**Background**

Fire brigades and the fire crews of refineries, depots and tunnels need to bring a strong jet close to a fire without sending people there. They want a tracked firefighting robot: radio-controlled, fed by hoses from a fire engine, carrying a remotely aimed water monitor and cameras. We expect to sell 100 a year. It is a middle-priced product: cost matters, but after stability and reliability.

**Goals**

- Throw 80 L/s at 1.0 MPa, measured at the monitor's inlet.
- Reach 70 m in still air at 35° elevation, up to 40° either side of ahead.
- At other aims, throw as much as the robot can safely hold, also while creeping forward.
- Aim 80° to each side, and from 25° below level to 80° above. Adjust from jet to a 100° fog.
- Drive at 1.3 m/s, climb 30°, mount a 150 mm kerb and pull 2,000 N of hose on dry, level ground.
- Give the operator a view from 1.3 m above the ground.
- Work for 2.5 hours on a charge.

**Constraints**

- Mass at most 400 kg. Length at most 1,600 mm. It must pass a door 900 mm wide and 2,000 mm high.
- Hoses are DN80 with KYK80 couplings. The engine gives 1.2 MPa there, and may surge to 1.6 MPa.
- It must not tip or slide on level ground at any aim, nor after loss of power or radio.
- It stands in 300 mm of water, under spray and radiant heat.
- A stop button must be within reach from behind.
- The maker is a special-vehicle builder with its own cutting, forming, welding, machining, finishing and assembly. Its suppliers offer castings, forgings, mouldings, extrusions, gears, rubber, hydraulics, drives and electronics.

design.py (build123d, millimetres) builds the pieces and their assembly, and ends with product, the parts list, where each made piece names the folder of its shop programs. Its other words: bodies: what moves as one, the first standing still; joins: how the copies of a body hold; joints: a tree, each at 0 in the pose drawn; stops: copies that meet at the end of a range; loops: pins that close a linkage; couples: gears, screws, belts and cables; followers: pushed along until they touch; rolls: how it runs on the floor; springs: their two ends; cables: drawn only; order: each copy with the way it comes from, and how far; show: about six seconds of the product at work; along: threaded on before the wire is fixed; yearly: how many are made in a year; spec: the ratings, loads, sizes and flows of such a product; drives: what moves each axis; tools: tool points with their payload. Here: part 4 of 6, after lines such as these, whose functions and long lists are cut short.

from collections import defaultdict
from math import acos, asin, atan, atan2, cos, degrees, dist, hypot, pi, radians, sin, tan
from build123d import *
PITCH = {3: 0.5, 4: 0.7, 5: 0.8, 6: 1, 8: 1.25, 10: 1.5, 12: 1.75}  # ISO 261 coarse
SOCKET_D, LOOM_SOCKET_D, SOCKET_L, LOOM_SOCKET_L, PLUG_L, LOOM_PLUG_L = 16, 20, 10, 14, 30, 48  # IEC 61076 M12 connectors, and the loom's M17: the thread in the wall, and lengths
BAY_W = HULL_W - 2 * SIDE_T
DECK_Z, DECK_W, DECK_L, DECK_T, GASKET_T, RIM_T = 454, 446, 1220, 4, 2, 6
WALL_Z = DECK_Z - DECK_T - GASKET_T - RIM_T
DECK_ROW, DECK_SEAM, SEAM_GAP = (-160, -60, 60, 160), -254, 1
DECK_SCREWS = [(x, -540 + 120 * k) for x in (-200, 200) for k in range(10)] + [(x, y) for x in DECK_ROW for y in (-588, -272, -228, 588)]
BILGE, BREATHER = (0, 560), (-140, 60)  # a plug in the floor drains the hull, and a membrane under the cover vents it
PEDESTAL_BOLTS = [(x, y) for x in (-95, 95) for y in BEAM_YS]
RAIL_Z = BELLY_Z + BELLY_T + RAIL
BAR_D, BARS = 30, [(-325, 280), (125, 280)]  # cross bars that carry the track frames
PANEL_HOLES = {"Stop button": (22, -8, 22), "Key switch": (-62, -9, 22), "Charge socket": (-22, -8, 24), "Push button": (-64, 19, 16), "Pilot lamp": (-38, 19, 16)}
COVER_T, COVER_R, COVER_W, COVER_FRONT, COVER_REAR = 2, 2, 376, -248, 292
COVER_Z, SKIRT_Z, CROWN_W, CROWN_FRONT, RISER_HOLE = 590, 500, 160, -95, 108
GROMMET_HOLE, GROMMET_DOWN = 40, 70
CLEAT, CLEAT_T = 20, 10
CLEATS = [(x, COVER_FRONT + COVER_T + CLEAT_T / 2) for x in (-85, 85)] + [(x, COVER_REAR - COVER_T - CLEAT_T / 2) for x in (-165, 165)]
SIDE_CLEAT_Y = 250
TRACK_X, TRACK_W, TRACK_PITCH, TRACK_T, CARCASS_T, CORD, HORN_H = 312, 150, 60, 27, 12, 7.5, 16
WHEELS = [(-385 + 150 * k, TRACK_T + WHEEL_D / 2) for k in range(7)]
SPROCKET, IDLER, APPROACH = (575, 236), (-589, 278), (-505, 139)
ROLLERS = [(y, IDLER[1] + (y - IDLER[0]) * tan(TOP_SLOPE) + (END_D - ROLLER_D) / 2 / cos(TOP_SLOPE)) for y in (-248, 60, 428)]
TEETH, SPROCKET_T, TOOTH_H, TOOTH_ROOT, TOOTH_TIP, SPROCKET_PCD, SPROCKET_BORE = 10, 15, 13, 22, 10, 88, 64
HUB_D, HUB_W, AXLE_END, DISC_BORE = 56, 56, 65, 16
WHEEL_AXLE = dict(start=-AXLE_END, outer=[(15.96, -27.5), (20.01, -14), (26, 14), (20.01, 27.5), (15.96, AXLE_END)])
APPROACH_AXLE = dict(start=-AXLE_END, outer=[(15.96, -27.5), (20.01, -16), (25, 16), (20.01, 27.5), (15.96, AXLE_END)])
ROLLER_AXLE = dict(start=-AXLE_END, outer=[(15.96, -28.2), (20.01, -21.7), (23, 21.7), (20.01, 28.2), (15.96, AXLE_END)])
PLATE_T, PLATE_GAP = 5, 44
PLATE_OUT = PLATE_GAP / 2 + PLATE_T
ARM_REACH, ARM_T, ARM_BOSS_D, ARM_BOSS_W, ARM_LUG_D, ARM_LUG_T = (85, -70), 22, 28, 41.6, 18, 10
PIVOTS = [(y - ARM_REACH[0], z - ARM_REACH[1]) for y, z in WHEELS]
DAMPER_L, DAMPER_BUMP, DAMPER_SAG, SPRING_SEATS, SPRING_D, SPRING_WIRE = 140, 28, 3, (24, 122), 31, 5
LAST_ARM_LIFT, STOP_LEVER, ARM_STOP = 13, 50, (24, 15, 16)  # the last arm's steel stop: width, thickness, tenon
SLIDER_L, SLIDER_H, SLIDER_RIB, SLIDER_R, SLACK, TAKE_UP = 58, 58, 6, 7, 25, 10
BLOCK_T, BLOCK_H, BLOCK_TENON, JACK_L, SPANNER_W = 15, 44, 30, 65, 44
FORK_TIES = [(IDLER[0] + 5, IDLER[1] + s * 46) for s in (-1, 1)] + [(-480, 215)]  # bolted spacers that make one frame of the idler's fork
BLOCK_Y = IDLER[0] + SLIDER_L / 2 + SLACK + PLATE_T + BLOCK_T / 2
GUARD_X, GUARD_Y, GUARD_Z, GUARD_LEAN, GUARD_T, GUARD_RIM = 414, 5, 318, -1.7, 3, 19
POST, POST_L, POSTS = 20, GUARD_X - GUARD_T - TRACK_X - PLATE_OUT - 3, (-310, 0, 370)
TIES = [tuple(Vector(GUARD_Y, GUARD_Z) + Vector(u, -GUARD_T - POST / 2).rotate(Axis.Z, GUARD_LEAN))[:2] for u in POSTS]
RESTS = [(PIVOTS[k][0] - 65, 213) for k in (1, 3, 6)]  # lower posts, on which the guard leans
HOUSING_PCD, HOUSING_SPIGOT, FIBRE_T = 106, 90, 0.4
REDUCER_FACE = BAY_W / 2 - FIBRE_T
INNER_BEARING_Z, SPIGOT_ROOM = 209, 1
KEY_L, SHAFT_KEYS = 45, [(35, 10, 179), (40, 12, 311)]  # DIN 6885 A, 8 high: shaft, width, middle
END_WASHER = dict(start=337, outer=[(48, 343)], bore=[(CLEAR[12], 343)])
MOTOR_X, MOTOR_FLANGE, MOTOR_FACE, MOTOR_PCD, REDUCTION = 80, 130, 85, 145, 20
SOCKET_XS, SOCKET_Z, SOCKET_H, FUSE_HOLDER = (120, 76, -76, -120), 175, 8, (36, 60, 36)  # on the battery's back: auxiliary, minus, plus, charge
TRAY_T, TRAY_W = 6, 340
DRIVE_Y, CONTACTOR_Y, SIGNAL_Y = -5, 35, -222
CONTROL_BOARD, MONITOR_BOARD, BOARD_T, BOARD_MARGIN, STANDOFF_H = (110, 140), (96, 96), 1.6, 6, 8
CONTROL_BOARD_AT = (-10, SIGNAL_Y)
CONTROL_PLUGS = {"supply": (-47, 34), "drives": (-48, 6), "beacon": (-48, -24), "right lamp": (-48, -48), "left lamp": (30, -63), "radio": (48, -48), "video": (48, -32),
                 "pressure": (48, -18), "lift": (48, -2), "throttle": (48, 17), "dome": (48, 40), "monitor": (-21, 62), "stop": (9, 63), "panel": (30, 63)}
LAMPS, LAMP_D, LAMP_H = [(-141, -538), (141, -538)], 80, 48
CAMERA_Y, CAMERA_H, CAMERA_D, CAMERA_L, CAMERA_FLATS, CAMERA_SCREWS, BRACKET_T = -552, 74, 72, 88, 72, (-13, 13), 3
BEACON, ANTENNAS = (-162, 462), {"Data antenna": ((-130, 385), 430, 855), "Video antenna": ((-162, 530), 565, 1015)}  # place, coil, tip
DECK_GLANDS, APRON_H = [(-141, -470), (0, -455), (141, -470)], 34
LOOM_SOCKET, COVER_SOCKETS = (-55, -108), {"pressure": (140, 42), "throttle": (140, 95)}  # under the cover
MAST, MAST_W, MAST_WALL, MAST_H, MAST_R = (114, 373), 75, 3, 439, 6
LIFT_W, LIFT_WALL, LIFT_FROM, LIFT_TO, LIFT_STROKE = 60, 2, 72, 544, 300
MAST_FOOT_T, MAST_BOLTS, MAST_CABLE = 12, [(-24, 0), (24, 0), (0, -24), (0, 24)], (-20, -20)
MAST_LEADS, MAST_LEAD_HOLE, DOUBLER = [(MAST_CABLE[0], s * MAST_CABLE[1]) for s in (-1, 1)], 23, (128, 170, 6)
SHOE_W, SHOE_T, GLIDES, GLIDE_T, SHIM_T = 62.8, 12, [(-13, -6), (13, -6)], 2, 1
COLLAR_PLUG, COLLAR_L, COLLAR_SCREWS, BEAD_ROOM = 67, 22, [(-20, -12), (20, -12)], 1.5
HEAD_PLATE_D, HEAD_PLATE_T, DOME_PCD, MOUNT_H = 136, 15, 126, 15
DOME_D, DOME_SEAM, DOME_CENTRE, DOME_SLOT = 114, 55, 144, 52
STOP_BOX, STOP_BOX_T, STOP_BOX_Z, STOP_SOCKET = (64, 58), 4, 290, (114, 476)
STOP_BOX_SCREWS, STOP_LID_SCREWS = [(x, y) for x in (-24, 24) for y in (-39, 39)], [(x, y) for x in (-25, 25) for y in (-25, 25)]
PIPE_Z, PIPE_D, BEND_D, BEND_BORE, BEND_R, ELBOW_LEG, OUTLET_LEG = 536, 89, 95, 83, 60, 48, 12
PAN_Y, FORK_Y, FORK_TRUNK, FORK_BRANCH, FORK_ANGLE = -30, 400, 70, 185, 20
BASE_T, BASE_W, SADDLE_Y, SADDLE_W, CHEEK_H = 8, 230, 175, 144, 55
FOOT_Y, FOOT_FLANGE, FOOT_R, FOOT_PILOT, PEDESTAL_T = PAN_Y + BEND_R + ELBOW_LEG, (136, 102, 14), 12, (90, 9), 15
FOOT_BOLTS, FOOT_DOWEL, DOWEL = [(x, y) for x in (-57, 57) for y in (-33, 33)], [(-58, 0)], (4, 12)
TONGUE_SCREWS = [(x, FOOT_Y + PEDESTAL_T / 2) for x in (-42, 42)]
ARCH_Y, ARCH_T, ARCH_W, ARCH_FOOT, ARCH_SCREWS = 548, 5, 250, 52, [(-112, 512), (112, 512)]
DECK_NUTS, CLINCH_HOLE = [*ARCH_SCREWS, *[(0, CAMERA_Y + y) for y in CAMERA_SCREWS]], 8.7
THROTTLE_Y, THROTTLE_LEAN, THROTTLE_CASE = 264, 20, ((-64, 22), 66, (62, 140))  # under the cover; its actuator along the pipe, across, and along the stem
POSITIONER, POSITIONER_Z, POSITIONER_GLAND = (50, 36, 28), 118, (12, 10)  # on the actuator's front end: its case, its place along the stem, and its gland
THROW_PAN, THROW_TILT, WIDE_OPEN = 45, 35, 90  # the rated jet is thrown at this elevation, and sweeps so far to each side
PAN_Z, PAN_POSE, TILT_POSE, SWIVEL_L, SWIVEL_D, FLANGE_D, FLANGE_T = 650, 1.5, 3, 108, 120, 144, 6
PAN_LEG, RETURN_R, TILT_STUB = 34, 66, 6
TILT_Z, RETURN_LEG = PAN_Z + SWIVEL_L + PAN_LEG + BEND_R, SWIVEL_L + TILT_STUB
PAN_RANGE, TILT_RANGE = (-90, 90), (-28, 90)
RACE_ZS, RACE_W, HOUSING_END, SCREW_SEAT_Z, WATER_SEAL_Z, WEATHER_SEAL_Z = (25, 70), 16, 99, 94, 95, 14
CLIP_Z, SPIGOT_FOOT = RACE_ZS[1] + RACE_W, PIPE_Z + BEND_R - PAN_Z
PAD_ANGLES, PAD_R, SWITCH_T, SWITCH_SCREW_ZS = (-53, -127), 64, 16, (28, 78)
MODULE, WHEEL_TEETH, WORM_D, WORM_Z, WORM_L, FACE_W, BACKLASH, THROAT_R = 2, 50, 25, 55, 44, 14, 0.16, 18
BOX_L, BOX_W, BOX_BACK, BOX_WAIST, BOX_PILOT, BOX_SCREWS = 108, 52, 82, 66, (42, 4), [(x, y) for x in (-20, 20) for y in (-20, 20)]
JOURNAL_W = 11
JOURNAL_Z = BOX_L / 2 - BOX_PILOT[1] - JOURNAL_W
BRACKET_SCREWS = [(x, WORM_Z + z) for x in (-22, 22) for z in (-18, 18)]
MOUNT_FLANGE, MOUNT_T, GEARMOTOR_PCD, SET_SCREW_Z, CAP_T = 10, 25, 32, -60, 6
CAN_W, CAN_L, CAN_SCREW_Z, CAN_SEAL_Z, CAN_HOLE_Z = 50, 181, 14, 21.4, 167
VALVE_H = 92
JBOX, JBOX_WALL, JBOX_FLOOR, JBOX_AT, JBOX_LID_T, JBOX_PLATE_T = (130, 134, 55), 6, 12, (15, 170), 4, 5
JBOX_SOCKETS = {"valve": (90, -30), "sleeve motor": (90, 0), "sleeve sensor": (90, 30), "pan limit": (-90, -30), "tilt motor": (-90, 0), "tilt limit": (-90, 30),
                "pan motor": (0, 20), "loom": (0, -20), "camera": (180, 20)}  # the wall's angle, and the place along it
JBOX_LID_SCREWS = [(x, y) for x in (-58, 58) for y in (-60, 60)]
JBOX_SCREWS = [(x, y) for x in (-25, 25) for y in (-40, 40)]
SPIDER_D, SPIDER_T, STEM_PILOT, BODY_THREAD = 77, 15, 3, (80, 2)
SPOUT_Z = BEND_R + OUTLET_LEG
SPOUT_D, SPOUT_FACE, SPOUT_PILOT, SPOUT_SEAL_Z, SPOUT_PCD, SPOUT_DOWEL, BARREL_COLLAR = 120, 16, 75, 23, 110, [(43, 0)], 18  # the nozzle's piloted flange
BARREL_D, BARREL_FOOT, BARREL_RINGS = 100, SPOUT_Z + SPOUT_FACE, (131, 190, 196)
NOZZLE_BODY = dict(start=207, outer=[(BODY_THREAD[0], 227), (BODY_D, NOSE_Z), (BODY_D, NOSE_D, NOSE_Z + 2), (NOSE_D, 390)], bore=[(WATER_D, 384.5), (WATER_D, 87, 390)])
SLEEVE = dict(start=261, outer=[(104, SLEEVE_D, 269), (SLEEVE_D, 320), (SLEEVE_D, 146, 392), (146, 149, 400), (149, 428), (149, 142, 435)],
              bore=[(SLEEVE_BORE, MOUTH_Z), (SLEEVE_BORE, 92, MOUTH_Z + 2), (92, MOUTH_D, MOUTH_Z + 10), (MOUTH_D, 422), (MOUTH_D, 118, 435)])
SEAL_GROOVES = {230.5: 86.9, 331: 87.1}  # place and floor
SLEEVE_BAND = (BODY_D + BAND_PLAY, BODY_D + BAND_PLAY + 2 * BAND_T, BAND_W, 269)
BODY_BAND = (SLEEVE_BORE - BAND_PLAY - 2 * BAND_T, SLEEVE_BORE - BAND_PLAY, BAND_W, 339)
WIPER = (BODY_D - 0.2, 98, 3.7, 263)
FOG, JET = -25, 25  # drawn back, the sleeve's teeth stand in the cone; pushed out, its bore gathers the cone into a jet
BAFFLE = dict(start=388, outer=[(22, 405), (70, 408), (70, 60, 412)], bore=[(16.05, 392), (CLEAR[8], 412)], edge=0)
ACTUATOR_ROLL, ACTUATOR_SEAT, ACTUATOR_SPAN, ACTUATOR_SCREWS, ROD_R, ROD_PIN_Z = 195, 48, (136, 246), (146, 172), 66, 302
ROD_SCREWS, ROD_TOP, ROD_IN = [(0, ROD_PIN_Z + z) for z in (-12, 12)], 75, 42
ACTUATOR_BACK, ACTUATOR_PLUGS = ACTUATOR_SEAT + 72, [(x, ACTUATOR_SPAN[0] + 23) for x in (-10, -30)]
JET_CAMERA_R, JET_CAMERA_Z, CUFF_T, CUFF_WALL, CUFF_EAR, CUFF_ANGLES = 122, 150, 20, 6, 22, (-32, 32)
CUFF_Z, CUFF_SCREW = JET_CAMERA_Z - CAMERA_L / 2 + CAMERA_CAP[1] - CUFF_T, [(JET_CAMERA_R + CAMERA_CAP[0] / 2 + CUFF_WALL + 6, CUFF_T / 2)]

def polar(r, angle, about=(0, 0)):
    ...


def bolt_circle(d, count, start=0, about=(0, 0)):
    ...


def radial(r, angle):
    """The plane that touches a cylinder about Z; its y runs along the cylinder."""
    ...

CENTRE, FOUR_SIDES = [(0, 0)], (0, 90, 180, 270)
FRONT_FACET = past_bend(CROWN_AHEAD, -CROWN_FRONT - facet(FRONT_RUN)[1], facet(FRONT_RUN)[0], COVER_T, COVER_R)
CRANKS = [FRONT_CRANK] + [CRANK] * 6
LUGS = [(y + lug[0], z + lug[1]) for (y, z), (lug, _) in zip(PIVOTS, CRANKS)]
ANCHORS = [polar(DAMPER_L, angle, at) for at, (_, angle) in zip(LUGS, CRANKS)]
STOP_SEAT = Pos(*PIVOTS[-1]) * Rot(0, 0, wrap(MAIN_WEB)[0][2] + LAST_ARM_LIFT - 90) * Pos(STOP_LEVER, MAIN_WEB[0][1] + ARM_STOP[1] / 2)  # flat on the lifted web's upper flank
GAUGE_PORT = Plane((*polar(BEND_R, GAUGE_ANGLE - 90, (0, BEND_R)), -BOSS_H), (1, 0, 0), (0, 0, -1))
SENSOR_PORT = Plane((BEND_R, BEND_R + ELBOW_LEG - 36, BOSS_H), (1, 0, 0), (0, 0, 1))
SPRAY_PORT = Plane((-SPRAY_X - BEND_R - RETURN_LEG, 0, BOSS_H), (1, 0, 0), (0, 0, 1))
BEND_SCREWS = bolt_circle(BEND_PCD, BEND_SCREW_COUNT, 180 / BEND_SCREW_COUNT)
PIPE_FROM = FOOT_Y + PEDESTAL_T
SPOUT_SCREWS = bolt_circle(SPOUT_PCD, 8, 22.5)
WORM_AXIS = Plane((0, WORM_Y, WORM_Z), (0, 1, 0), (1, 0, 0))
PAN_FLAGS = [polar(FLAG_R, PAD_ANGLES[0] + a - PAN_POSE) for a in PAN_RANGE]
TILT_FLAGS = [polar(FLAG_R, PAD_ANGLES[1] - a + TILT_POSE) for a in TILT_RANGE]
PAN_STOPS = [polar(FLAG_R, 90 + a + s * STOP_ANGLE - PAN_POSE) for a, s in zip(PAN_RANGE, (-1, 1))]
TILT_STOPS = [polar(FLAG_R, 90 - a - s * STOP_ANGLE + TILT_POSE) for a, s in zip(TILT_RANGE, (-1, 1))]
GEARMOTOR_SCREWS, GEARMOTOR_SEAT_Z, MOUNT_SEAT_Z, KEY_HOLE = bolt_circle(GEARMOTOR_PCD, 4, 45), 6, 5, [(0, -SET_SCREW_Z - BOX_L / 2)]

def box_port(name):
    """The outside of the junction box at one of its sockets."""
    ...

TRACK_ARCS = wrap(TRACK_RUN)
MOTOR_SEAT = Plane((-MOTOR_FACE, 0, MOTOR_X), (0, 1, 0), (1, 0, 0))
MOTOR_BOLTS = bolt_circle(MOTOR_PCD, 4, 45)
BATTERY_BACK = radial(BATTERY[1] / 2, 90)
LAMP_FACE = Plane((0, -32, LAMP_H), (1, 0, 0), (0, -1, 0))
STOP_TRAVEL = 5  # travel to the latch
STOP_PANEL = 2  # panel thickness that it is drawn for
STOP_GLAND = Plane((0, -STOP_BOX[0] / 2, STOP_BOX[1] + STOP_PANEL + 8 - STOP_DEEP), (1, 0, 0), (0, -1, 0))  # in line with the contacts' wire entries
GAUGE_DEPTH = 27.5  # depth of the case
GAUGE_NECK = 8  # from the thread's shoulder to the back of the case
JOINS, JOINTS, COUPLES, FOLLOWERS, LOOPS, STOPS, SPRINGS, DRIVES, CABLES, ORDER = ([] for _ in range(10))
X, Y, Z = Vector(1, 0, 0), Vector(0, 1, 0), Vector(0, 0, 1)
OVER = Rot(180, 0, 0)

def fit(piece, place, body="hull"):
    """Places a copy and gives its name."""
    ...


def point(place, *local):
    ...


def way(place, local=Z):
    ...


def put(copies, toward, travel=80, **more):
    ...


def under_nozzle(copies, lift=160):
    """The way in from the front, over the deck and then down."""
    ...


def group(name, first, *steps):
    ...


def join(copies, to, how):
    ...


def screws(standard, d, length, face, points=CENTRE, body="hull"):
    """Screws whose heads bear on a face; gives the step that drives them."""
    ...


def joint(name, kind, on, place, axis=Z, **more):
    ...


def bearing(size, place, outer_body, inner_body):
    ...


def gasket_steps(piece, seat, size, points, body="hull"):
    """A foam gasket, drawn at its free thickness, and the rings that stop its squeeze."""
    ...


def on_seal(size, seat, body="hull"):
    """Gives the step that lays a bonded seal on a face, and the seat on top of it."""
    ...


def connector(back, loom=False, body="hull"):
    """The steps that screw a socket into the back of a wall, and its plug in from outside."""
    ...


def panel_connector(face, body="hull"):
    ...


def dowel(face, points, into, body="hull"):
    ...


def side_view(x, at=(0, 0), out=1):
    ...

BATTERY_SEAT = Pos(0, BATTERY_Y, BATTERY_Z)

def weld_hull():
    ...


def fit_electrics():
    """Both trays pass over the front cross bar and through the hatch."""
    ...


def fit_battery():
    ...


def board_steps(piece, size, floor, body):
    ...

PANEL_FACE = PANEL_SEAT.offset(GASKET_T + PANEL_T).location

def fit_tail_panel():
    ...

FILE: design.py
def fit_track_drive(side, s):
    out, axis = X * s, side_view(0, SPROCKET, s)
    turned_on = axis * Rot(0, 0, s * TRACK_ARCS[0][2])
    at = lambda z, place=axis: place * Pos(0, 0, z)
    shaft_body, seat = joint(f"{side} sprocket", "hinge", "hull", side_view(s * TRACK_X, SPROCKET)), axis * MOTOR_SEAT.location
    rotor_body = joint(f"{side} rotor", "hinge", "hull", seat)
    reducer = [fit("Reducer", axis), fit("Reducer output", turned_on, shaft_body), fit("Reducer input", seat, rotor_body)]
    motor = [fit("Drive motor", seat), fit("Motor rotor", seat, rotor_body), fit("Motor brake", seat), fit("Motor encoder", seat)]
    gear_motor = group(f"{side} gear motor", reducer, put(motor, -Y), screws("ISO4762", 8, 25, at(-12, seat) * OVER, MOTOR_BOLTS), put(fit("Reducer gasket", at(REDUCER_FACE)), out))
    housing, shaft = fit("Bearing housing", axis), fit("Drive shaft", turned_on, shaft_body)
    keys = [fit(f"Key {w}x8", turned_on * Pos(d / 2 - 5, 0, z), shaft_body) for d, w, z in SHAFT_KEYS]
    seal = fit("Shaft seal", at(276))
    rings = [bearing(6208, at(z), "hull", shaft_body) for z in (255, INNER_BEARING_Z)]
    join([seal, *[outer for outer, _ in rings]], housing, "press")
    join([inner for _, inner in rings], shaft, "press")
    cartridge = group(f"{side} cartridge", housing, put(rings[0], -out), put(shaft, -out, 140), put(rings[1], -out, 90), put(fit("Bore circlip", at(INNER_BEARING_Z - 2.5)), -out, 90),
                      put(seal, out), put(keys, way(turned_on, X), 20), put(fit("O-ring 87x2", at(215.4)), -out))
    ORDER.extend([{"put": [gear_motor], "path": [[-s * 5, 0, 0], [0, -80, 0], [0, 0, 133], [-s * 30, 0, 0], [0, 0, 400]]}, put(cartridge, out, 120),
                  screws("ISO4017", 8, 90, at(TRACK_X - PLATE_OUT), bolt_circle(HOUSING_PCD, 3, 60))])
    COUPLES.append({"follows": rotor_body, "drive": shaft_body, "ratio": s * REDUCTION, "between": [reducer[2], reducer[1]], "unit": True})
    DRIVES.append({"joint": shaft_body, "by": motor[:2], "rated": 145, "peak": 290, "speed": 912, "brake": True})  # 7.7 N m x 20 x 0.94; 1.52 m/s at 3,040 rpm
    frame, outer_wheels = fit_track_frame(side, s)
    bar_ends, outside = [(y, s * z) for y, z in BARS], side_view(s * (TRACK_X + PLATE_OUT - END_WASHER["start"]), out=s)
    sprocket = group(f"{side} sprocket", fit("Sprocket hub", turned_on, shaft_body), put(fit("Sprocket", at(TRACK_X, turned_on), shaft_body), -out),
                     screws("ISO4017", 8, 25, at(TRACK_X - SPROCKET_T / 2, turned_on) * OVER, bolt_circle(SPROCKET_PCD, 6, 30), shaft_body))
    ORDER.extend([put(frame, out, 200), put([fit("End washer", outside * Pos(*p)) for p in bar_ends], out), screws("ISO4017", 12, 25, at(END_WASHER["outer"][0][1], outside), bar_ends),
                  screws("ISO4017", 8, 90, at(TRACK_X - PLATE_GAP / 2), bolt_circle(HOUSING_PCD, 3)),
                  put(sprocket, out, 120), put(fit("End washer", turned_on, shaft_body), out),
                  screws("ISO4017", 12, 30, at(END_WASHER["outer"][0][1]), body=shaft_body)])
    # With the idler drawn back and the outer wheels still off, the endless track of 3,060 needs 3,050 to pass sideways over the sprocket's teeth.
    ORDER.extend([{"put": [fit("Track", side_view(s * TRACK_X))], "in_place": "wound"}, *outer_wheels])

def fit_track_frame(side, s):
    """The frame is built up on its inner plate; gives it, and the steps that hang the outer wheels."""
    out, number = X * s, 1 if s > 0 else 2
    mid = lambda at=(0, 0), shift=0: side_view(s * (TRACK_X + shift), at)
    facing = lambda at, shift: side_view(s * (TRACK_X + shift), at, s if shift > 0 else -s)
    discs, bolts = {1: [], -1: []}, {1: [], -1: []}

    def twin(name, piece, at, on):
        joint(name, "hinge", on, mid(at))
        for k in (1, -1):
            discs[k].append(fit(piece, side_view(s * TRACK_X, at, s * k), name))
            bolts[k].append(fit("Axle bolt", facing(at, k * (AXLE_END + 1)), name))
        COUPLES.append({"follows": name, "drive": f"{side} sprocket", "between": [discs[1][-1], f"Sprocket-{number}"], "belt": f"Track-{number}"})
        return name

    def hub(wheel, at, on, piece="Wheel axle", profile=WHEEL_AXLE, size=6204):
        spindle, rings = fit(piece, mid(at), wheel), [bearing(size, facing(at, k * profile["outer"][2][1]), on, wheel) for k in (-1, 1)]
        join([inner for _, inner in rings], spindle, "press")
        return [put(rings[0], -out), put(spindle, out, 120), put(rings[1], out)]

    inner, outer = (fit(piece, mid(shift=k * (PLATE_GAP + PLATE_T) / 2)) for piece, k in (("Inner plate", -1), ("Outer plate", 1)))
    seats = [fit(piece, side_view(s * TRACK_X, at, s)) for piece, at in [("Approach hub", APPROACH), *[("Bar sleeve", at) for at in BARS]]]
    join(seats, inner, "press")
    stop = fit("Arm stop", mid() * STOP_SEAT * Plane((0, 0, 0), Z, Y).location)
    pins = [fit("Pivot pin", mid(at)) for at in PIVOTS] + [fit("Damper pin", mid(at)) for at in ANCHORS]
    steps = [put(seats, out), put([*pins, stop, *[fit("Frame spacer", mid(at)) for at in FORK_TIES + TIES + RESTS]], out)]
    for k, (pivot, centre, lug, anchor, (_, angle)) in enumerate(zip(PIVOTS, WHEELS, LUGS, ANCHORS, CRANKS), 1):
        lift = LAST_ARM_LIFT if k == len(WHEELS) else arm_angle(pivot, lug, anchor, DAMPER_L - DAMPER_BUMP)
        arm_body = joint(f"{side} arm {k}", "hinge", "hull", mid(pivot), range=[arm_angle(pivot, lug, anchor, DAMPER_L + DAMPER_SAG), lift])
        line = mid(lug) * Rot(0, 0, angle)
        case_body = joint(f"{side} damper {k}", "hinge", "hull", mid(anchor))
        rod_body = joint(f"{side} damper rod {k}", "slide", case_body, line, X, range=[-DAMPER_SAG, DAMPER_BUMP])
        arm = fit("Front arm" if k == 1 else "Swing arm", mid(pivot), arm_body)
        bushes = [fit("Arm bush", facing(pivot, j * ARM_BOSS_W / 2), arm_body) for j in (1, -1)]
        pin = fit("Lug pin", mid(lug) * Pos(0, 0, -12), arm_body)
        unit = "Rear damper" if k == len(WHEELS) else "Damper"
        damper = [fit(f"{unit} body", line, case_body), fit(f"{unit} rod", line, rod_body), fit(f"{unit} spring", line * Rot(0, 90, 0), case_body)]
        join([*bushes, pin], arm, "press")
        LOOPS.append({"between": [rod_body, arm_body], "at": point(line), "axis": list(X)})
        SPRINGS.append({"copy": damper[2], "from": [case_body, point(line, SPRING_SEATS[1], 0, 0)], "to": [rod_body, point(line, SPRING_SEATS[0], 0, 0)]})
        STOPS.append({"joint": arm_body, "at": lift, "between": [arm, stop] if k == len(WHEELS) else damper[:2]})
        wheel = twin(f"{side} wheel {k}", "Road wheel", centre, arm_body)
        steps.append(put(group(f"{side} station {k}", arm, put(bushes[0], out), put(bushes[1], -out), *hub(wheel, centre, arm_body), put(damper, way(line, X), 40), put(pin, out)), out, 120))
    slide = joint(f"{side} idler slide", "slide", "hull", mid(IDLER), -X, range=[-SLACK, TAKE_UP])
    tip = Plane((s * TRACK_X, IDLER[0] + SLIDER_L / 2, IDLER[1]), X, Y).location
    jack_body = joint(f"{side} tension screw", "screw", "hull", tip, -Z, pitch=PITCH[10], range=[360 * mm / PITCH[10] for mm in (-SLACK, TAKE_UP)])
    slider = fit("Idler slider", mid(IDLER), slide)
    block = tip * Pos(0, 0, BLOCK_Y - IDLER[0] - SLIDER_L / 2)
    jack = fit("Tension bolt", tip * Pos(0, 0, JACK_L), jack_body)
    FOLLOWERS.append({"joint": slide, "between": [slider, jack], "pushed": True})
    steps += [put(group(f"{side} idler", slider, *hub(twin(f"{side} idler", "Idler wheel", IDLER, slide), IDLER, slide)), out, 120),
              put(group(f"{side} tensioner", fit("Tension block", block), put(jack, Y)), out)]
    rollers = hub(twin(f"{side} approach wheel", "Road wheel", APPROACH, "hull"), APPROACH, "hull", "Approach axle", APPROACH_AXLE, 6004)
    for k, at in enumerate(ROLLERS, 1):
        rollers += hub(twin(f"{side} roller {k}", "Return roller", at, "hull"), at, "hull", "Roller axle", ROLLER_AXLE, "F6804")
    posts = [fit("Guard post", facing(at, PLATE_OUT) * Rot(0, 0, s * GUARD_LEAN)) for at in TIES + RESTS]
    pads = [fit("Guard pad", facing(at, PLATE_OUT + POST_L) * OVER) for at in RESTS]
    for foot, post in zip(pads, posts[len(TIES):]):
        join(foot, post, "glue")  # self-adhesive
    pivot_screws = [put([fit("Pivot screw", facing(at, k * PLATE_OUT)) for at in PIVOTS], out * k, 25) for k in (1, -1)]
    steps += [put(outer, out), *pivot_screws, put(posts, out), put(pads, out, 10), screws("ISO4017", 10, 70, side_view(s * (TRACK_X - PLATE_OUT), out=-s), [(y, -s * z) for y, z in FORK_TIES + TIES + RESTS]),
              put([fit("Lock nut M10", facing(at, PLATE_OUT)) for at in FORK_TIES], out), *rollers, put(discs[-1], -out), put(bolts[-1], -out, 30)]
    return group(f"{side} track frame", inner, *steps), [put(discs[1], out), put(bolts[1], out, 30)]


def arm_angle(pivot, lug, anchor, length):
    """How far an arm has lifted when its damper has that length."""
    a, b = dist(pivot, lug), dist(pivot, anchor)
    spread = lambda c: degrees(acos((a * a + b * b - c * c) / (2 * a * b)))
    return round(spread(DAMPER_L) - spread(length), 2)


DECK = Pos(0, 0, DECK_Z)
MAST_FOOT = DECK * Pos(*MAST, GASKET_T)
DOME_FOOT = MAST_FOOT * Pos(0, 0, LIFT_TO + HEAD_PLATE_T + MOUNT_H)
CAMERA_FOOT = DECK * Pos(0, CAMERA_Y)
FRONT_CAMERA = CAMERA_FOOT * Plane((0, 0, CAMERA_H), X, -Y).location


def fit_camera(eye, body="hull"):
    return [fit("Camera", eye, body), fit("Camera window", eye * Pos(0, 0, CAMERA_L / 2 - 8), body)]


def fit_front_camera():
    return [put(fit("Camera bracket", CAMERA_FOOT), Z), screws("ISO7380", 6, 12, CAMERA_FOOT * Pos(0, 0, BRACKET_T), [(0, y) for y in CAMERA_SCREWS]),
            put(fit_camera(FRONT_CAMERA), Z), *[screws("ISO7380", 6, 12, FRONT_CAMERA * radial(CAMERA_FLATS / 2 + BRACKET_T, a).location) for a in (0, 180)]]


def fit_mast(sockets):
    at = lambda z: MAST_FOOT * Pos(0, 0, z)
    lift = joint("mast lift", "slide", "hull", at(MAST_H), range=[0, LIFT_STROKE])
    column, foot = fit("Mast column", MAST_FOOT), fit("Mast foot", MAST_FOOT)
    tube, plate = fit("Lift tube", at(LIFT_FROM), lift), fit("Head plate", at(LIFT_TO), lift)
    join(foot, column, "weld")
    join(plate, tube, "weld")
    actuator = [fit("Lift actuator", at(MAST_FOOT_T)), fit("Lift rod", at(MAST_FOOT_T), lift)]
    glides = [put([fit(piece, at(LIFT_FROM) * radial(SHOE_W / 2 + out, a).location * Pos(*p), lift) for p in GLIDES], (*polar(1, a), 0), 10) for a in FOUR_SIDES for piece, out in (("Glide shim", 0), ("Mast glide", SHIM_T))]
    upper = group("upper mast", tube, put(plate, Z), put(fit("Mast collar", at(MAST_H)), -Z, 450), put(fit("Lift shoe", at(LIFT_FROM), lift), -Z), *glides,
                  *[screws("ISO7380", 4, 10, at(LIFT_FROM) * radial(LIFT_W / 2, a).location, [(0, 8)], lift) for a in (90, -90)])
    centre = DOME_FOOT * Pos(0, 0, DOME_CENTRE)
    pan = joint("camera pan", "hinge", lift, centre, range=[-180, 180])
    tilt = joint("camera tilt", "hinge", pan, centre, -X, range=[-15, 90])
    dome = [fit("Dome base", DOME_FOOT, lift), fit("Dome yoke", centre, pan), fit("Dome camera", centre, tilt), fit("Dome window", centre * Plane.XZ.offset(DOME_D / 2 - 9).location, tilt)]
    DRIVES.extend([{"joint": lift, "by": actuator, "rated": 300, "peak": 450, "speed": 20, "brake": True}, {"joint": pan, "by": dome[:2], "rated": 1.5, "peak": 2, "speed": 30, "brake": False},
                   {"joint": tilt, "by": dome[1:3], "rated": 1, "peak": 1.5, "speed": 20, "brake": False}])
    mounts = bolt_circle(DOME_PCD, 4, 45)
    seal, seat = on_seal(6, MAST_FOOT * OVER)
    return group("mast", column, put(foot, -Z), *sockets, put(actuator, Z, 500), seal, screws("ISO7380", 6, 20, seat), put(upper, Z, 520),
                 *[screws("ISO4026", 4, 5, at(MAST_H) * radial(MAST_W / 2, a).location, COLLAR_SCREWS) for a in FOUR_SIDES],
                 screws("ISO4762", 8, 30, at(LIFT_TO + HEAD_PLATE_T), body=lift),
                 put([fit("Rubber mount", DOME_FOOT * Pos(*p, -MOUNT_H), lift) for p in mounts], Z), put(dome, Z), screws("ISO4762", 4, 12, DOME_FOOT * Pos(0, 0, 6), mounts, lift))


def under_deck(at):
    return DECK * Pos(*at, -DECK_T) * OVER


def fit_deck():
    """Gives the steps that plug in the leads under the cover and the mast stop's."""
    deck, cleats = fit("Deck", DECK), [fit("Cover cleat", DECK * Pos(*at, CLEAT / 2)) for at in CLEATS]
    cleats += [fit("Cover cleat", DECK * Pos(s * (COVER_W / 2 - COVER_T - CLEAT_T / 2), SIDE_CLEAT_Y, CLEAT / 2) * Rot(0, 0, 90)) for s in (1, -1)]
    doubler, nuts = fit("Mast doubler", under_deck(MAST)), [fit("Clinch nut M6", under_deck(at)) for at in ARCH_SCREWS]
    join([*cleats, doubler], deck, "weld")  # the doubler is sealed all round
    join(nuts, deck, "press")
    sockets, plugs = zip(*[connector(DECK * Pos(*at, -DECK_T), at == LOOM_SOCKET) for at in (*COVER_SOCKETS.values(), STOP_SOCKET, LOOM_SOCKET)])
    steps = [put(cleats, Z), put([doubler, *nuts], -Z), *sockets, put(fit("Breather", DECK * Pos(*BREATHER)), Z)]
    for at, pieces in [(BEACON, ("Beacon", "Beacon lens", "Beacon cage")), *[(at, ("Antenna base", name)) for name, (at, *_) in ANTENNAS.items()]]:
        seal, seat = on_seal(16, DECK * Pos(*at))
        steps += [seal, put([fit(piece, seat) for piece in pieces], Z), put(fit("Panel nut M16", under_deck(at)), -Z)]
    mast_sockets, mast_plugs = zip(*[panel_connector(MAST_FOOT * Pos(*at) * OVER) for at in MAST_LEADS])
    steps += [*gasket_steps("Mast gasket", DECK * Pos(*MAST), 8, MAST_BOLTS), put(fit_mast(mast_sockets), Z), screws("ISO4762", 8, 25, under_deck(MAST) * Pos(0, 0, DOUBLER[2]), MAST_BOLTS), *mast_plugs]
    ORDER.extend([*gasket_steps("Deck gasket", Pos(0, 0, WALL_Z + RIM_T), 10, DECK_SCREWS + PEDESTAL_BOLTS), put(group("deck", deck, *steps), Z),
                  screws("ISO7380", 6, 12, DECK, [p for p in DECK_SCREWS if p[1] > DECK_SEAM])])
    return plugs


def fit_hatch():
    """With the hatch stood aside and the clamp's two screws out, the battery lifts straight out by its handles; the trays can then follow it."""
    hatch, nuts = fit("Hatch", DECK), [fit("Clinch nut M6", under_deck(at)) for at in DECK_NUTS if at[1] < DECK_SEAM]
    join(nuts, hatch, "press")
    steps = [put(nuts, -Z), put([fit("Gland M12", DECK * Pos(*at)) for at in DECK_GLANDS], Z)]
    for at in LAMPS:
        seal, seat = on_seal(8, DECK * Pos(*at))
        steps += [seal, put([fit("Lamp", seat), fit("Lamp lens", seat * LAMP_FACE.offset(-6).location)], Z), put(fit("Lock nut M8", under_deck(at)), -Z)]
    ORDER.extend([under_nozzle([group("hatch", hatch, *steps, *fit_front_camera())]), under_nozzle(screws("ISO7380", 6, 12, DECK, [p for p in DECK_SCREWS if p[1] < DECK_SEAM])["put"])])


MAST_STOP = MAST_FOOT * radial(MAST_W / 2, 90).location * Pos(0, STOP_BOX_Z)


def fit_mast_stop():
    """The box is built aside, and hung once the pipework has come down behind the mast."""
    edge = MAST_STOP * Pos(0, 0, STOP_BOX[1])
    face = edge * Pos(0, 0, STOP_PANEL)
    case, lid, button = fit("Stop box", MAST_STOP), fit("Stop lid", edge), fit("Stop button", face)
    head = fit("Stop head", face, joint("mast stop button", "slide", "hull", face, -Z, range=[0, STOP_TRAVEL], holds_by=["Stop head-2", button]))
    front = group("mast stop lid", lid, put([button, head], Y), *[put(fit(piece, face), -Y) for piece in ("Stop nut", "Stop contacts")])
    box = group("mast stop box", case, put(fit("Gland M12", MAST_STOP * STOP_GLAND.location), -Z), put(front, Y), screws("ISO7380", 4, 8, face, STOP_LID_SCREWS))
    ORDER.extend([put(box, Y), screws("ISO4762", 4, 8, MAST_STOP * Pos(0, 0, STOP_BOX_T), STOP_BOX_SCREWS)])


FORK = Pos(0, FORK_Y, PIPE_Z)
INLETS = [FORK * radial(FORK_BRANCH, 90 + a).location for a in (-FORK_ANGLE, FORK_ANGLE)]
GROMMET = FRONT_FACET.location * Pos(0, GROMMET_DOWN)
RISER_ELBOW = Plane((0, PAN_Y, PIPE_Z + BEND_R), -Z, X).location
PEDESTAL_FACE = Plane((0, FOOT_Y, PIPE_Z), X, -Y).location
TRANSMITTER = RISER_ELBOW * SENSOR_PORT.location
THROTTLE = Pos(0, THROTTLE_Y, PIPE_Z) * Rot(0, 90 + THROTTLE_LEAN, 0)
POSITIONER_SEAT = THROTTLE * radial(-THROTTLE_CASE[0][0], -90).location * Pos(0, POSITIONER_Z)


def fit_pipework():
    """The throttle is a control valve. Its positioner holds the disc at the table's angle for the monitor's aim, so the jet is as strong as the robot's weight can bear:
    the rated 80 L/s at 1.0 MPa from the throwing angle up, and steadily less below it. On their way to a weaker jet, pan and tilt wait for the disc.
    A low supply never opens it beyond the table; the transmitter closes it further under too high a supply, and the attitude sensor on a slope.
    Without power its spring closes it, and it stays closed until pan and tilt are homed.
    The water is shut off at the pump, so the spray is fed whenever the hoses are, and no pressure stays locked in."""
    throttle = joint("throttle", "hinge", "hull", THROTTLE, range=[0, WIDE_OPEN])
    valve = [fit("Throttle body", THROTTLE), fit("Throttle disc", THROTTLE, throttle)]
    actuator, positioner = fit("Throttle actuator", THROTTLE), fit("Throttle positioner", POSITIONER_SEAT)
    DRIVES.append({"joint": throttle, "by": [actuator, valve[1]], "rated": 30, "peak": 40, "speed": 18, "brake": False})
    base, fork, pipe = fit("Pedestal base", DECK), fit("Inlet fork", FORK), fit("Main pipe", Plane((0, PIPE_FROM, PIPE_Z), X, Y).location)
    saddle, flange = fit("Pipe saddle", Plane((0, SADDLE_Y, PIPE_Z), X, -Y).location), fit("Pedestal flange", PEDESTAL_FACE)
    cheeks = [fit("Pedestal cheek", side_view(s * (SADDLE_W + BASE_T) / 2, (0, DECK_Z + BASE_T))) for s in (1, -1)]
    arch, inlets = fit("Inlet arch", DECK * Pos(0, ARCH_Y)), [fit("Inlet nipple", place) for place in INLETS]
    for copies, to in (([arch, valve[0], *inlets], fork), ([saddle, flange, valve[0]], pipe), ([saddle, flange, *cheeks], base), *[([saddle, flange], cheek) for cheek in cheeks]):
        join(copies, to, "weld")  # TIG
    manifold = group("manifold", fork, *[put(copy, way(place)) for copy, place in zip(inlets, INLETS)], put(arch, -Y, 300), put(valve, -Y), put(pipe, -Y), put(flange, -Y),
                     put(saddle, -Z), put(cheeks, -Z), put(base, -Z), dowel(PEDESTAL_FACE, FOOT_DOWEL, flange),
                     put(fit("Drain cock", FORK * Pos(0, -FORK_TRUNK / 2, -BEND_D / 2) * Rot(180, 0, 90)), -Z), put([actuator, positioner], way(THROTTLE)))
    ORDER.extend([{"put": [manifold], "path": [[0, 0, 150], [-15, 0, 0], [0, 0, 900]]}, screws("ISO4017", 10, 35, DECK * Pos(0, 0, BASE_T), PEDESTAL_BOLTS), screws("ISO7380", 6, 12, DECK * Pos(0, 0, ARCH_T), ARCH_SCREWS)])
    for place in INLETS:
        ORDER.extend([put(fit("Check valve", place * Pos(0, 0, 40)), way(place)), put([fit("Hose coupling", place * Pos(0, 0, 95)), fit("Coupling ring", place * Pos(0, 0, 101))], way(place))])
    back = Plane((0, COVER_REAR, 0), -X, Y).location
    ORDER.extend([put(fit("Cover end", back * Pos(0, 0, -COVER_T)), Z, 250), screws("ISO7380", 5, 10, back, [(x, DECK_Z + CLEAT / 2) for x, _ in CLEATS[2:]]),
                  screws("ISO7380", 5, 10, Pos(0, 0, COVER_Z), TONGUE_SCREWS)])


def fit_cover(plugs):
    """It slides on from the front, before the hatch is fitted; the loom's plug passes through its grommet."""
    cover, z = group("cover", fit("Pipe cover", Location()), put(fit("Grommet", GROMMET), way(GROMMET), 20)), DECK_Z + CLEAT / 2
    ORDER.extend([*plugs, put(cover, -Y, 950), screws("ISO7380", 5, 10, Plane.XZ.offset(-COVER_FRONT).location, [(x, z) for x, _ in CLEATS[:2]]),
                  *[screws("ISO7380", 5, 10, side_view(s * COVER_W / 2, (SIDE_CLEAT_Y, z), s)) for s in (1, -1)]])


PAN_BASE = Pos(0, PAN_Y, PAN_Z)
PAN = PAN_BASE * Rot(0, 0, PAN_POSE)
CURL = PAN * Pos(-BEND_R - RETURN_LEG, 0, TILT_Z - PAN_Z) * Rot(0, 0, 180)
TILT_SEAT = PAN * Plane((-BEND_R - TILT_STUB, -2 * RETURN_R, TILT_Z - PAN_Z), Z, -X).location
NOZZLE = PAN * Pos(0, -2 * RETURN_R, TILT_Z - PAN_Z) * Rot(90 - TILT_POSE, 0, 0)
ACTUATOR = NOZZLE * Rot(0, 0, ACTUATOR_ROLL)
JET_CAMERA = NOZZLE * Pos(JET_CAMERA_R, 0, JET_CAMERA_Z)
JUNCTION = PAN * radial(BOX_BACK + JBOX_PLATE_T, 90).location * Pos(-JBOX_AT[0], JBOX_AT[1])
VALVE = CURL * SPRAY_PORT.location * Pos(0, 0, 40) * Rot(0, 0, 180)
COIL = VALVE * radial(0, 0).location * Pos(0, VALVE_H / 2)
BOX_SOCKETS = {name: JUNCTION * box_port(name).offset(-JBOX_WALL).location for name in JBOX_SOCKETS}
MOUNT = WORM_AXIS.location * Pos(0, 0, -BOX_L / 2) * OVER


def fit_swivel(name, seat, spigot_copy, flags, stops, housing_body, spigot_body):
    """Gives the steps that dress the spigot, those that screw the housing to its bend, and those that add the worm drive."""
    along, worm_axis, mount, at = way(seat), seat * WORM_AXIS.location, seat * MOUNT, lambda z: seat * Pos(0, 0, z)
    worm_body, across = joint(f"{name} worm", "hinge", housing_body, worm_axis), way(worm_axis)
    wheel, worm = fit("Worm wheel", seat, spigot_body), fit("Worm", worm_axis, worm_body)
    magnets = [fit("Limit magnet", seat * Pos(*p), spigot_body) for p in flags]
    races = [bearing(6916, at(z), housing_body, spigot_body) for z in RACE_ZS]
    journals = [bearing(7202, worm_axis * Pos(0, 0, z), housing_body, worm_body) for z in (JOURNAL_Z, -JOURNAL_Z - JOURNAL_W)]
    join(magnets, spigot_copy, "glue")
    join([inner for _, inner in races], spigot_copy, "press")
    join([inner for _, inner in journals], worm, "press")
    on_spigot = [put(magnets, along, 10), screws("ISO4762", 6, 8, at(FLANGE_T), stops, spigot_body), put(fit("O-ring 87x2", at(WEATHER_SEAL_Z), spigot_body), along, 100),
                 put(fit("Swivel ring", seat, housing_body), along, 120), put(races[0], along, 100),
                 put(fit("Key 6x6", seat * Pos(36.5, 0, WORM_Z) * Rot(0, 90, 0), spigot_body), way(seat, X), 20), put(wheel, along, 100),
                 put(races[1], along), put(fit("Circlip", at(CLIP_Z), spigot_body), along, 40)]
    on_bend = [put(fit("O-ring 87x2", at(HOUSING_END + 0.75), housing_body), -along, 10), put(fit("Swivel housing", seat, housing_body), -along, 10),
               screws("ISO4762", 5, 16, at(SCREW_SEAT_Z) * OVER, BEND_SCREWS, housing_body), put(fit("O-ring 77x3", at(WATER_SEAL_Z), housing_body), -along, 100)]
    face, end = worm_axis * Pos(0, 0, -BOX_L / 2 - MOUNT_T), worm_axis * Pos(0, 0, BOX_L / 2)
    cap, seal = fit("Worm cap", end, housing_body), fit("Worm seal", end * Pos(0, 0, CAP_T - 7), housing_body)
    join(seal, cap, "press")
    motor = [fit("Gear motor", face, housing_body), fit("Gear motor shaft", face * Rot(0, 0, 90), worm_body), fit("Gear motor can", face * Rot(0, 0, 180), housing_body)]
    drive = group(f"{name} motor", motor, put(fit("Motor mount", mount, housing_body), across), screws("ISO4762", 4, 25, mount * Pos(0, 0, GEARMOTOR_SEAT_Z) * OVER, GEARMOTOR_SCREWS, housing_body))
    outlet = mount * radial(CAN_W / 2, -90).location * Pos(0, CAN_HOLE_Z)
    in_housing = [put(worm, across, 140, lead=pi * MODULE, at=point(worm_axis)), put(journals[0], across, 50), put(journals[1], -across, 50),
                  *[put(fit("O-ring 42x2", place * Pos(0, 0, -0.75), housing_body), way(place), 40) for place in (end, mount)], put(cap, across, 40), put(seal, across, 40),
                  screws("ISO4762", 4, 12, end * Pos(0, 0, CAP_T), BOX_SCREWS, housing_body), put(fit("Hand knob", worm_axis * Rot(0, 0, 90), worm_body), across, 30),
                  screws("ISO4026", 4, 6, worm_axis * radial(11.98, 90).location, [(0, 66)], worm_body), put(drive, -across, 30), screws("ISO4762", 4, 12, mount * Pos(0, 0, MOUNT_SEAT_Z), BOX_SCREWS, housing_body),
                  screws("ISO4026", 4, 5, worm_axis * radial(8, 90).location, [(0, SET_SCREW_Z)], worm_body), screws("ISO7380", 5, 10, mount * radial(BOX_W / 2, -90).location, KEY_HOLE, housing_body),
                  put(fit("O-ring 42x2", mount * Pos(0, 0, CAN_SEAL_Z), housing_body), -across, 160), put(fit("Motor can", mount, housing_body), -across, 160),
                  *[screws("ISO7380", 4, 8, mount * radial(CAN_W / 2, a).location, [(0, CAN_SCREW_Z)], housing_body) for a in (0, 180)],
                  *panel_connector(outlet, housing_body), put(fit("Grease nipple", seat * radial(SWIVEL_D / 2, 0).location * Pos(0, WORM_Z), housing_body), way(seat, X), 10)]
    COUPLES.append({"follows": worm_body, "drive": name, "ratio": WHEEL_TEETH * (1 if spigot_body == name else -1), "between": [worm, wheel]})
    DRIVES.append({"joint": name, "by": motor[:2], "rated": 80, "peak": 90, "speed": 7.2, "brake": True})
    return on_spigot, on_bend, in_housing


def fit_jet_camera(tilt):
    seat = NOZZLE * Pos(0, 0, CUFF_Z)
    clamp, camera = fit("Camera clamp", seat, tilt), fit_camera(JET_CAMERA, tilt)
    join(camera[0], clamp, "clamp")
    return [put(clamp, way(seat, X)), *[screws("ISO7380", 6, 16, seat * radial(BARREL_D / 2 + CUFF_WALL, a).location, [(0, CUFF_T / 2)], tilt) for a in CUFF_ANGLES],
            put(camera, way(seat)), screws("ISO4762", 5, 20, seat * Plane.XZ.offset(-CUFF_EAR / 2).location * Pos(*CUFF_SCREW[0]) * OVER, body=tilt)]

def fit_nozzle(flange, tilt):
    ahead, at = way(NOZZLE), lambda z: NOZZLE * Pos(0, 0, z)
    pattern = joint("pattern sleeve", "slide", tilt, at(SLEEVE["start"]), range=[FOG, JET])
    spider = at(NOZZLE_BODY["start"] - SPIDER_T)
    stem = group("baffle stem", fit("Baffle spider", spider, tilt), put(fit("Baffle stem", NOZZLE, tilt), ahead), screws("ISO4762", 8, 30, spider * OVER, body=tilt))
    actuator = [fit("Sleeve actuator", ACTUATOR, tilt), fit("Sleeve rod", ACTUATOR, pattern)]
    # Turning the full cone into a jet pushes the sleeve back with up to 1.6 kN; with the bands' friction of 0.1 and the seals' drag the rod needs 2,470 N at most.
    DRIVES.append({"joint": pattern, "by": actuator, "rated": 2500, "peak": 3000, "speed": 6, "brake": True})
    fixed_seal, sliding_seal = (fit("O-ring 87x2", at(z), tilt) for z in SEAL_GROOVES)
    sleeve = group("sleeve", fit("Pattern sleeve", ACTUATOR, pattern), put(fit("Sleeve band", at(SLEEVE_BAND[3]), pattern), -ahead, 25), put(fit("Sleeve wiper", at(WIPER[3]), pattern), -ahead, 10))
    body = group("nozzle body", fit("Nozzle body", NOZZLE, tilt), put(sliding_seal, ahead, 75), put(fit("Body band", at(BODY_BAND[3]), tilt), ahead, 65), put(sleeve, -ahead, 240), put(fixed_seal, -ahead, 30))
    return [dowel(ACTUATOR * Pos(0, 0, BARREL_FOOT), SPOUT_DOWEL, flange, tilt), put(fit("O-ring 72x2", at(SPOUT_Z + SPOUT_SEAL_Z), tilt), ahead, 20), put(fit("Nozzle barrel", ACTUATOR, tilt), ahead),
            screws("ISO4762", 5, 25, ACTUATOR * Pos(0, 0, BARREL_FOOT + BARREL_COLLAR), SPOUT_SCREWS, tilt), put(stem, ahead), put(body, ahead, 200),
            put(fit("Baffle", NOZZLE, tilt), ahead), screws("ISO4762", 8, 35, at(BAFFLE["outer"][-1][-1]), body=tilt),
            put(actuator, way(ACTUATOR, X)), screws("ISO4762", 6, 16, ACTUATOR * radial(ACTUATOR_SEAT + 9, 0).location, [(0, z) for z in ACTUATOR_SCREWS], tilt),
            screws("ISO4762", 5, 25, ACTUATOR * radial(ROD_TOP, 0).location, ROD_SCREWS, pattern),
            put([fit("Actuator plug", ACTUATOR * radial(ACTUATOR_BACK, 0).location * Pos(*p), tilt) for p in ACTUATOR_PLUGS], way(ACTUATOR, X)), *fit_jet_camera(tilt)]


def fit_monitor():
    """It is built aside and hoisted on: its pilot enters the pedestal's flange first, then the dowel, then the four bolts."""
    pan = joint("monitor pan", "hinge", "hull", PAN, range=[a - PAN_POSE for a in PAN_RANGE])
    tilt = joint("monitor tilt", "hinge", pan, TILT_SEAT, range=[a - TILT_POSE for a in TILT_RANGE])
    right = way(TILT_SEAT)
    elbow, curl = fit("Pan elbow", PAN * Plane((-BEND_R, 0, TILT_Z - PAN_Z), X, Y).location, pan), fit("Return bend", CURL, pan)
    outlet_place = NOZZLE * Plane((-BEND_R, 0, 0), X, -Y).location
    outlet, flange = fit("Outlet elbow", outlet_place, tilt), fit("Nozzle flange", ACTUATOR * Pos(0, 0, SPOUT_Z), tilt)
    riser, pan_spigot, tilt_spigot = fit("Elbow", RISER_ELBOW), fit("Pan spigot", PAN), fit("Tilt spigot", TILT_SEAT, tilt)
    for copies, to in (([curl], elbow), ([flange, tilt_spigot], outlet), ([pan_spigot], riser)):
        join(copies, to, "weld")  # TIG butt welds in a jig; the spigot's flange keeps its journal round
    pan_steps, pan_housing, pan_drive = fit_swivel(pan, PAN, pan_spigot, PAN_FLAGS, PAN_STOPS, pan, "hull")
    tilt_steps, tilt_housing, tilt_drive = fit_swivel(tilt, TILT_SEAT, tilt_spigot, TILT_FLAGS, TILT_STOPS, pan, tilt)
    base = group("monitor base", riser, put(pan_spigot, Z), put(fit("Pressure transmitter", TRANSMITTER), way(TRANSMITTER)), *pan_steps)
    link = group("tilt link", outlet, put(flange, way(NOZZLE)), put(tilt_spigot, right), *tilt_steps)
    steps = [put(curl, right), *pan_housing, *tilt_housing, put(base, -Z, 120), put(link, -right, 120), *pan_drive, *tilt_drive]
    for seat, angle in zip((PAN, TILT_SEAT), PAD_ANGLES):
        face = seat * radial(PAD_R, angle).location
        steps += [put(fit("Limit switch", face, pan), way(face)), screws("ISO4762", 4, 16, face * Pos(0, 0, SWITCH_T - 4), [(0, z) for z in SWITCH_SCREW_ZS], pan)]
    back, plate = way(JUNCTION), PAN * radial(BOX_BACK, 90).location
    junction = group("junction box", fit("Junction box", JUNCTION, pan), put(fit("Junction plate", plate, pan), -back), screws("ISO4762", 5, 12, JUNCTION * Pos(0, 0, -JBOX_PLATE_T) * OVER, JBOX_SCREWS, pan),
                     *[step for name, place in BOX_SOCKETS.items() for step in connector(place, name == "loom", pan)],
                     *board_steps("Monitor board", MONITOR_BOARD, JUNCTION * Pos(0, 0, JBOX_FLOOR), pan), *gasket_steps("Junction gasket", JUNCTION * Pos(0, 0, JBOX[2]), 4, JBOX_LID_SCREWS, pan),
                     put(fit("Junction lid", JUNCTION * Pos(0, 0, JBOX[2] + GASKET_T), pan), back), screws("ISO4762", 4, 12, JUNCTION * Pos(0, 0, JBOX[2] + GASKET_T + JBOX_LID_T), JBOX_LID_SCREWS, pan))
    gauge = outlet_place * GAUGE_PORT.location
    needle = joint("gauge pointer", "hinge", tilt, gauge * Pos(0, 0, GAUGE_NECK + GAUGE_DEPTH), -Z, range=[0, 270], holds_by="load")
    head, cap = (fit(piece, VALVE * Pos(0, 0, VALVE_H), pan) for piece in ("Spray head", "Spray cap"))
    join(cap, head, "press")
    steps += [put(junction, back), screws("ISO4762", 5, 12, plate * Pos(0, 0, JBOX_PLATE_T), BRACKET_SCREWS, pan), put(fit("Spray stub", VALVE * Pos(0, 0, -40), pan), Z),
              put([fit("Spray valve", VALVE, pan), fit("Valve coil", COIL, pan)], Z), put(head, Z), put(cap, Z),
              put([fit(f"Gauge {part}", gauge, needle if part == "pointer" else tilt) for part in ("stem", "case", "dial", "pointer")], way(gauge)),
              *fit_nozzle(flange, tilt), put(fit("O-ring 90x2", PEDESTAL_FACE * Pos(0, 0, -0.75)), Y, 15)]
    ORDER.extend([{"put": [group("monitor", elbow, *steps)], "path": [[0, -110, 0], [0, 0, 900]]}, screws("ISO4762", 10, 30, PEDESTAL_FACE * Pos(0, 0, FOOT_FLANGE[2]), FOOT_BOLTS)])


def fit_guard(side, s):
    place = Pos(s * GUARD_X, GUARD_Y, GUARD_Z) * Rot(GUARD_LEAN, 0, 0) * Plane((0, 0, 0), Y * -s, X * s).location
    face, rim = fit("Guard", place), fit("Guard rim", place)
    join(rim, face, "weld")
    ORDER.extend([put(group(f"{side} guard", face, put(rim, X * -s)), X * s), screws("ISO7380", 6, 12, place * Plane.XZ.location, [(-s * u, -GUARD_T - 10) for u in POSTS])])


weld_hull()
fit_track_drive("left", 1)
fit_track_drive("right", -1)
fit_electrics()
fit_tail_panel()
DECK_PLUGS = fit_deck()
fit_pipework()
fit_mast_stop()
fit_monitor()
fit_cover(DECK_PLUGS)
fit_battery()
fit_hatch()
fit_guard("left", 1)
fit_guard("right", -1)


# ---------------------------------------------------------------- cables
# 48 V, 200 A: battery, fuse, contactor, two servo drives (60 A each, 120 A peak).
# 24 V, 15 A and 12 V, 5 A: converter on the battery's auxiliary socket, woken by the key switch; to the control board on 10 A contacts, two for 24 V and three for the return.
# Track motors and their spring brakes: one 16 mm cable each (3 x 10 mm2, 2 x 0.5 mm2) from the servo drive; encoders: 6 mm cables; both drives are on the board's CAN bus.
# Stop buttons, in series: one NC contact of each lies in the contactor's coil lead, so the track drives lose power and their brakes fall in. The other feeds two relays on the control board,
# which cut the 24 V drive rail (pan, tilt, sleeve, mast, throttle) and the camera head's 12 V; the throttle then springs closed. The controller reads it, and starts again only on the push button.
# After 0.5 s without a valid radio message the control board opens the same relays and switches both servo drives off, so that their brakes fall in.
# Control board: mast actuator (H-bridge, 1.3 A), throttle's positioner, which drives its actuator (1.1 A; set and actual angle on CAN), pressure transmitter (4 to 20 mA), lamps (0.8 A each), beacon, camera head (1.3 A), tail panel, radios.
# Monitor loom (drive rail, fused 10 A; 24 V and 12 V, 1.1 A each; CAN, video) to the monitor board: pan and tilt motors with encoders (H-bridges, 2.0 A, limited to 2.25),
# sleeve actuator (H-bridge, 2.1 A, limited to 2.5) and its sensor, two limit switches, spray valve (0.5 A; open without current), jet camera.
# The loom has a plug at each end, and every lead of the junction box, the mast and the pipework plugs into a sealed socket, with two poles for each motor wire;
# only the hatch keeps its three leads, which are made up through their glands. Single cores lead from the sockets to the boards.
# Every other lead that leaves a board with 12 or 24 V has its own resettable fuse. Key switch, push button and pilot lamp: two cores each.
# Video: the jet camera's crosses both boards and the camera head's the control board, whose video plug leads both to the radio; the front camera has its own lead.

HULL, PAN_LINK, TILT_LINK, LIFT_BODY = "hull", "monitor pan", "monitor tilt", "mast lift"
LANE, TRAY_Z, RED = BAY_W / 2 - 13, RAIL_Z + TRAY_T, "red rubber"
SOCKET_BACK, PLUG_TAIL, LOOM_TAIL = -8, SOCKET_L + PLUG_L, LOOM_SOCKET_L + LOOM_PLUG_L


def run(body, *corners, place=Location()):
    return [(body, Vector(*point(place, *corner))) for corner in corners]


def stub(body, place, *heights):
    return run(body, *[(0, 0, z) for z in heights], place=place)


def cable(d, corners, finish="black rubber"):
    """Lays a cable along straight runs, with the widest bend that fits each corner."""
    points = [p for _, p in corners]
    ways = [(b - a).normalized() for a, b in zip(points, points[1:])]
    slopes = [0, *[tan(radians(u.get_angle(v)) / 2) for u, v in zip(ways, ways[1:])], 0]
    room = [0.97 * (b - a).length / max(s + t, 0.001) for a, b, s, t in zip(points, points[1:], slopes, slopes[1:])]
    through = [(*corners[0], ways[0])]
    for (body, p), u, v, slope, *limits in zip(corners[1:], ways, ways[1:], slopes[1:], room, room[1:]):
        r = min(*limits, 6 * d if body == HULL else 14 * d)
        middle = (body, p + (v - u) * (r * hypot(1, slope) * slope / (2 + 2 * hypot(1, slope))), (u + v).normalized())
        through += [(body, p - u * r * slope, u), middle, (body, p + v * r * slope, v)] if slope > 0.02 else [middle]
    through.append((*corners[-1], ways[-1]))
    CABLES.append({"d": d, "finish": finish, "through": [[body, [round(c, 2) for c in p], [round(c, 4) for c in w]] for body, p, w in through]})


def from_board(plug, z, shift=(0, 0)):
    x, y = map(sum, zip(CONTROL_BOARD_AT, CONTROL_PLUGS[plug], shift))
    return run(HULL, (x, y, TRAY_Z + STANDOFF_H + BOARD_T), (x, y, z))


def along_wall(plug, s, z, to, shift=(0, 0)):
    """From the control board up to z, over to a side wall, and back along it."""
    rise = from_board(plug, z, shift)
    return rise + run(HULL, (s * LANE, rise[0][1].Y + 50, z), (s * LANE, to, z))


def behind_panel(name, depth, dx=0, dy=0):
    x, y, _ = PANEL_HOLES[name]
    return stub(HULL, PANEL_FACE * Pos(x + dx, y + dy), -80, -depth)


def wire_drives():
    def from_battery(x, start, end):
        return stub(HULL, BATTERY_SEAT * BATTERY_BACK.location * Pos(x, SOCKET_Z), start, end)

    auxiliary, minus, plus, charge = SOCKET_XS
    front, rear, fuse_face = DRIVE_Y - 75, DRIVE_Y + 75, FUSE_HOLDER[2]
    cable(10, from_battery(plus, SOCKET_H, 72) + from_battery(-12, 72, fuse_face), RED)  # battery to fuse
    cable(10, from_battery(16, fuse_face, 80) + run(HULL, (-16, -200, 265), (-16, -60, 265), (-16, -60, 165), (-16, CONTACTOR_Y - 30, 165)), RED)  # fuse to contactor
    cable(10, from_battery(minus, SOCKET_H, 60) + run(HULL, (-76, -220, 265), (-76, front - 45, 265), (-66, front - 45, 165), (-66, front, 165)))
    cable(8, run(HULL, (-90, front, 185), (-90, front - 26, 185), (66, front - 26, 185), (66, front, 185)))
    cable(5, from_board("drives", 235) + run(HULL, (-125, front - 50, 235), (-125, front - 50, 185), (-125, front, 185)))
    cable(5, run(HULL, *[(x, front + 12, z) for x, z in ((-115, 201), (-115, 220), (115, 220), (115, 201))]))
    motor_y, z = SPROCKET[0] - MOTOR_FACE, SPROCKET[1]
    for s in (1, -1):
        cable(8, run(HULL, (s * 12, CONTACTOR_Y + 30, 175), (s * 12, rear + 32, 175), (s * 74, rear + 32, 175), (s * 74, rear, 175)), RED)  # contactor to drive
        cable(16, run(HULL, *[(s * (MOTOR_X + 75), motor_y - 140, z + up) for up in (14, 76)], (s * 110, rear - 15, z + 76), (s * 110, rear - 15, 201)), "orange rubber")
        cable(6, run(HULL, (s * (MOTOR_X + 54), motor_y - 229, z), (s * 168, motor_y - 229, z), (s * 168, rear - 14, 190), (s * 140, rear - 14, 190)))
    cable(7, from_battery(auxiliary, SOCKET_H, 78) + run(HULL, (-auxiliary, SIGNAL_Y - 47.5, TRAY_Z + 40)))
    cable(8, from_battery(charge, SOCKET_H, 40) + run(HULL, (LANE - 25, -240, 300), (LANE - 25, -60, 300), (LANE - 20, 100, 350), (LANE - 20, 400, 350), (-63, 480, 350)) + behind_panel("Charge socket", 40))
